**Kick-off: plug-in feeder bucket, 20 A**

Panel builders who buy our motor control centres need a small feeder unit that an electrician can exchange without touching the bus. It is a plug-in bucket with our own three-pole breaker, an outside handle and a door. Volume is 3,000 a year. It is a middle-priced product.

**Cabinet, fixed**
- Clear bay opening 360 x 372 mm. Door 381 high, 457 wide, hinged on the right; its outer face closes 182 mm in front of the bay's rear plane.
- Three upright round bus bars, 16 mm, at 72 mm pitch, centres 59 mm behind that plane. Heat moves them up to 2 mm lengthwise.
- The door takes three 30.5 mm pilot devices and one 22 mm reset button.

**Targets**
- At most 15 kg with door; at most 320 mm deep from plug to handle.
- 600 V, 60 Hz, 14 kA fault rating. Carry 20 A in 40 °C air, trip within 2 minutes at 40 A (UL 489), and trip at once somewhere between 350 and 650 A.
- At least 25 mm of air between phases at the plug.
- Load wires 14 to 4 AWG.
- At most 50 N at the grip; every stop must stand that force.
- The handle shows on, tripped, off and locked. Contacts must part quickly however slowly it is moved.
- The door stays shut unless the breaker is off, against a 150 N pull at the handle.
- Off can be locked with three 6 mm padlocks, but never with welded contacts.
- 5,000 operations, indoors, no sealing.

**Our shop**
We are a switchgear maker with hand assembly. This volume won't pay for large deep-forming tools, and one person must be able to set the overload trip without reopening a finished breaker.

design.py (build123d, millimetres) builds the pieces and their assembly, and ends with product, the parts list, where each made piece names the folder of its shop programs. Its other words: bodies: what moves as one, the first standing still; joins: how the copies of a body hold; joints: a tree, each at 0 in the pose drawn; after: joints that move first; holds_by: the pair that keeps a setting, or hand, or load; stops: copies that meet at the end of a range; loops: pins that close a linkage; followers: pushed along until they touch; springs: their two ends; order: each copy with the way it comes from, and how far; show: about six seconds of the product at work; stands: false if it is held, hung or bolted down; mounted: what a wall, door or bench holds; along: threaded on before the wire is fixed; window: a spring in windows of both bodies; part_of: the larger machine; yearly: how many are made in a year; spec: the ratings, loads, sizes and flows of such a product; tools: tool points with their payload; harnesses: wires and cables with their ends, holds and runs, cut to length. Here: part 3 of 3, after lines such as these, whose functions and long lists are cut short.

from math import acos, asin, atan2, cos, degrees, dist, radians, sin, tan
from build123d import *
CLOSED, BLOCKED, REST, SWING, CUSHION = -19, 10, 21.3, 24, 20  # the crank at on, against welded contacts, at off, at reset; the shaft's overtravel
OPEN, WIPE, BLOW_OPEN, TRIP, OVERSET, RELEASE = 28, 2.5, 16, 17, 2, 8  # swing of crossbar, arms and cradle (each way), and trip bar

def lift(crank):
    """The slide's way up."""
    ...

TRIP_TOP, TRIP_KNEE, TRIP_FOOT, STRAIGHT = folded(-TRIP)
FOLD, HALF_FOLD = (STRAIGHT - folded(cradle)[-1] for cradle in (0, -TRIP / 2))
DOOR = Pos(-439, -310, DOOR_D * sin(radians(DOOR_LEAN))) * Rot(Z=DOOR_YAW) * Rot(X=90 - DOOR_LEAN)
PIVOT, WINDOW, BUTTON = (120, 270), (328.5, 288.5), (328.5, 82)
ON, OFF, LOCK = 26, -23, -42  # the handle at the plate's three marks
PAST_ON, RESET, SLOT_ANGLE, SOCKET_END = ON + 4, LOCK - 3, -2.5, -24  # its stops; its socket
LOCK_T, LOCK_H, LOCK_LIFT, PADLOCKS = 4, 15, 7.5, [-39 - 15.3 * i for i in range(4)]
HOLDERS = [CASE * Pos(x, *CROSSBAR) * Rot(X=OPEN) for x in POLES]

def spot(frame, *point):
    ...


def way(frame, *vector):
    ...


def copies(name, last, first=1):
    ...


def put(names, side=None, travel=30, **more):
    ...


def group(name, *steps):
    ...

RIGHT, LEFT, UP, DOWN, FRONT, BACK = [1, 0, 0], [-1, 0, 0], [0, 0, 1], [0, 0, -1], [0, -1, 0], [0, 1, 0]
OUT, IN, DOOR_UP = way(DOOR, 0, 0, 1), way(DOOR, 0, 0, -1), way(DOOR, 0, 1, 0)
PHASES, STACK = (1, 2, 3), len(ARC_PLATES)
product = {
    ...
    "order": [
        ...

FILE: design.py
        group("linkage", put("Knee pin-1"), put("Link-3", LEFT), put("Link-4", RIGHT), put("Link-1", LEFT), put("Link-2", RIGHT), put("Cradle-1", FRONT, 40),
              put("Link rivet-1", path=[[6, 0, 0], [0, -30, 0]]), put("Link rivet-2", path=[[-6, 0, 0], [0, -30, 0]])),
        group("toggle", put("Toggle-1"), put("Yoke-1", BACK), put("Toggle screw-1", BACK, 70), put("Reset pin-1", RIGHT)),
        group("mechanism", put("Crossbar-1"), put("Mechanism frame-1", FRONT), put(copies("Contact spring", 3), way(HOLDERS[0], 0, 0, 1), 80), *[put(f"@pole {i}", FRONT, 80) for i in (2, 1)],
              put("Arm pin-2", path=[[24, 0, 0], [0, -60, 0]]), put("@pole 3", FRONT, 80), put("Arm pin-1", LEFT), put("Arm pin-3", RIGHT), put("@linkage", FRONT, 70), put(copies("Frame pin", 2), RIGHT, 70),
              put("Main spring-1", FRONT, 40), put("@toggle", path=[[0, -15, 0], [0, 0, -3], [0, -60, 0]]), put("Crossbar pin-1", RIGHT, 70), put("Pivot rivet-1", LEFT, 12), put("Pivot rivet-2", RIGHT, 12)),
        group("trip bar", put("Trip bar-1"), put(copies("Armature", 3), DOWN), put("Latch-1", UP), put(copies("Armature rivet", 6), DOWN)),
        group("breaker", put("Breaker base-1"), *[put(f"@line {i}", FRONT, 60) for i in PHASES], put("@mechanism", FRONT, 70),
              put([*copies("Frame screw", 2), *copies("Strap screw", 9), "Trip spring-1"], FRONT, 110), *[put(f"@chute {i}", FRONT, 110) for i in PHASES], put("@trip bar", FRONT, 90),
              put(copies("Calibration screw", 3), DOWN, 50), put("Shutter-1", LEFT, 80), put("Breaker cover-1", FRONT, 100), put([*copies("Cover screw", 4), *copies("Wire screw", 6), "Label-1"], FRONT, 70), put(copies("Sealing plug", 3), DOWN)),
        put("@breaker", FRONT, 180), put(copies("Mounting screw", 4), FRONT, 180),
        group("crank", put("Crank-1"), put("Drive pin-1", FRONT)),
        group("driver", put("Driver-1"), put("Drive pin-2", FRONT)),
        group("foot", put("Lower bracket-1"), put(copies("Clinch nut", 8, 7), BACK)),
        group("operator", put("Upper bracket-1"), put("Slide-1", DOWN, 130), put("@foot", DOWN, 60), put("@crank", path=[[0, 4.4, 0], [-80, 0, 0]]), put("@driver", path=[[0, 0, 9], [-80, 0, 0]]),
              put("Spacer-1", DOWN, 100), put("Shaft-1", FRONT, 40), put("Shaft clip-1", LEFT, 50), put("Overtravel spring-1", FRONT, 90), put("Shaft bracket-1", FRONT, 90),
              put(copies("Bridge screw", 2), FRONT, 90), put("Coupling-1", FRONT, 40), put("Coupling screw-1", RIGHT, 70), put("Lock nut-1", RIGHT, 60)),
        put("@operator", FRONT, 110), put(copies("Bracket screw", 4), FRONT, 120),
        group("pilot", put("Pilot plate-1"), put(copies("Clinch nut", 10, 9), IN), put([*copies("Pilot spacer", 2), *copies("Blank plug", 2), "Arched cover-1"], OUT)),
        group("door", put("Door-1"), put(["Door leaf-1", "Cabinet leaf-1"], way(DOOR, 1, 0, 0)), put(["Interlock hook-1", "Earth stud-1"], IN), put("Earth nut-1", IN), put("@pilot", IN, 50),
              put([*copies("Pilot screw", 2), *copies("Blind rivet", 2), *copies("Door screw", 2), "Lock bar-1"], OUT), put("Position plate-1", OUT),
              put(copies("Plate screw", 3), OUT), put(copies("Plate nut", 3), path=[way(DOOR, 0, 0, -10), way(DOOR, -20, 0, 0), way(DOOR, 0, 0, -40)]), put("Wave washer-1", IN, 50), put("Socket-1", IN, 50), put("Handle-1", OUT), put(copies("Socket screw", 2), IN, 60),
              put(["Button bezel-1", "Button-1"], OUT, 60), put("Button nut-1", IN, 50), put(copies("Retaining clip", 2), DOOR_UP, 10)),
        put("@door", LEFT, 50),
    ],
    "show": [
        {"move": {"trip bar": -RELEASE}, "seconds": 0.2}, {"move": {"handle": -10, "operator": 10, "cradle": TRIP / 2, "contacts": HALF_FOLD}, "seconds": 0.5, "steady": True},
        {"move": {"handle": OFF, "operator": SWING, "cradle": TRIP + OVERSET, "contacts": FOLD}, "seconds": 0.6, "steady": True}, {"move": {"trip bar": 0}, "seconds": 0.2},
        {"move": {"handle": LOCK, "overtravel": CUSHION + RESET - LOCK}, "seconds": 0.6}, {"move": {"lock": LOCK_LIFT}, "seconds": 0.5}, {"move": {"lock": 0}, "seconds": 0.5},
        {"move": {"handle": OFF, "operator": REST, "overtravel": 0, "cradle": TRIP, "contacts": FOLD}, "seconds": 0.6},
        {"move": {"handle": ON, "operator": CLOSED}, "seconds": 1.3}, {"move": {"cradle": TRIP, "contacts": STRAIGHT}, "seconds": 0.2},
        {"move": {"trip bar": -RELEASE}, "seconds": 0.8}, {"move": {"cradle": 0, "contacts": 0}, "seconds": 0.2}, {"move": {"handle": 0, "operator": 0, "trip bar": 0}, "seconds": 0.3},
    ],
    "spec": {
        "volts": 600, "amps": 20, "hz": 60, "ka": 14, "watts_lost": 8, "cooling": "AN", "grams": 11100,
        "hot": {bimetal: 68 for bimetal in copies("Bimetal", 3)},  # at 20 A in air of 40 deg C
        "mates": [["Door-1", "22 mm hole", spot(DOOR, *BUTTON), OUT], ["Button bezel-1", "22 mm device", spot(DOOR, *BUTTON), OUT],
                  *[[jaw, "round bus bar 16"] for jaw in copies("Jaw", 3)], ["Pilot plate-1", "30.5 mm pilot hole"]],
        "swap": {"pull": FRONT, "grip": "End pan-2", "live": False, "tools": True},
        "work": [{"drive": "operator", "by": "hand", "out": "slide", "travel": round(lift(CLOSED) - lift(SWING))}],
    },
}
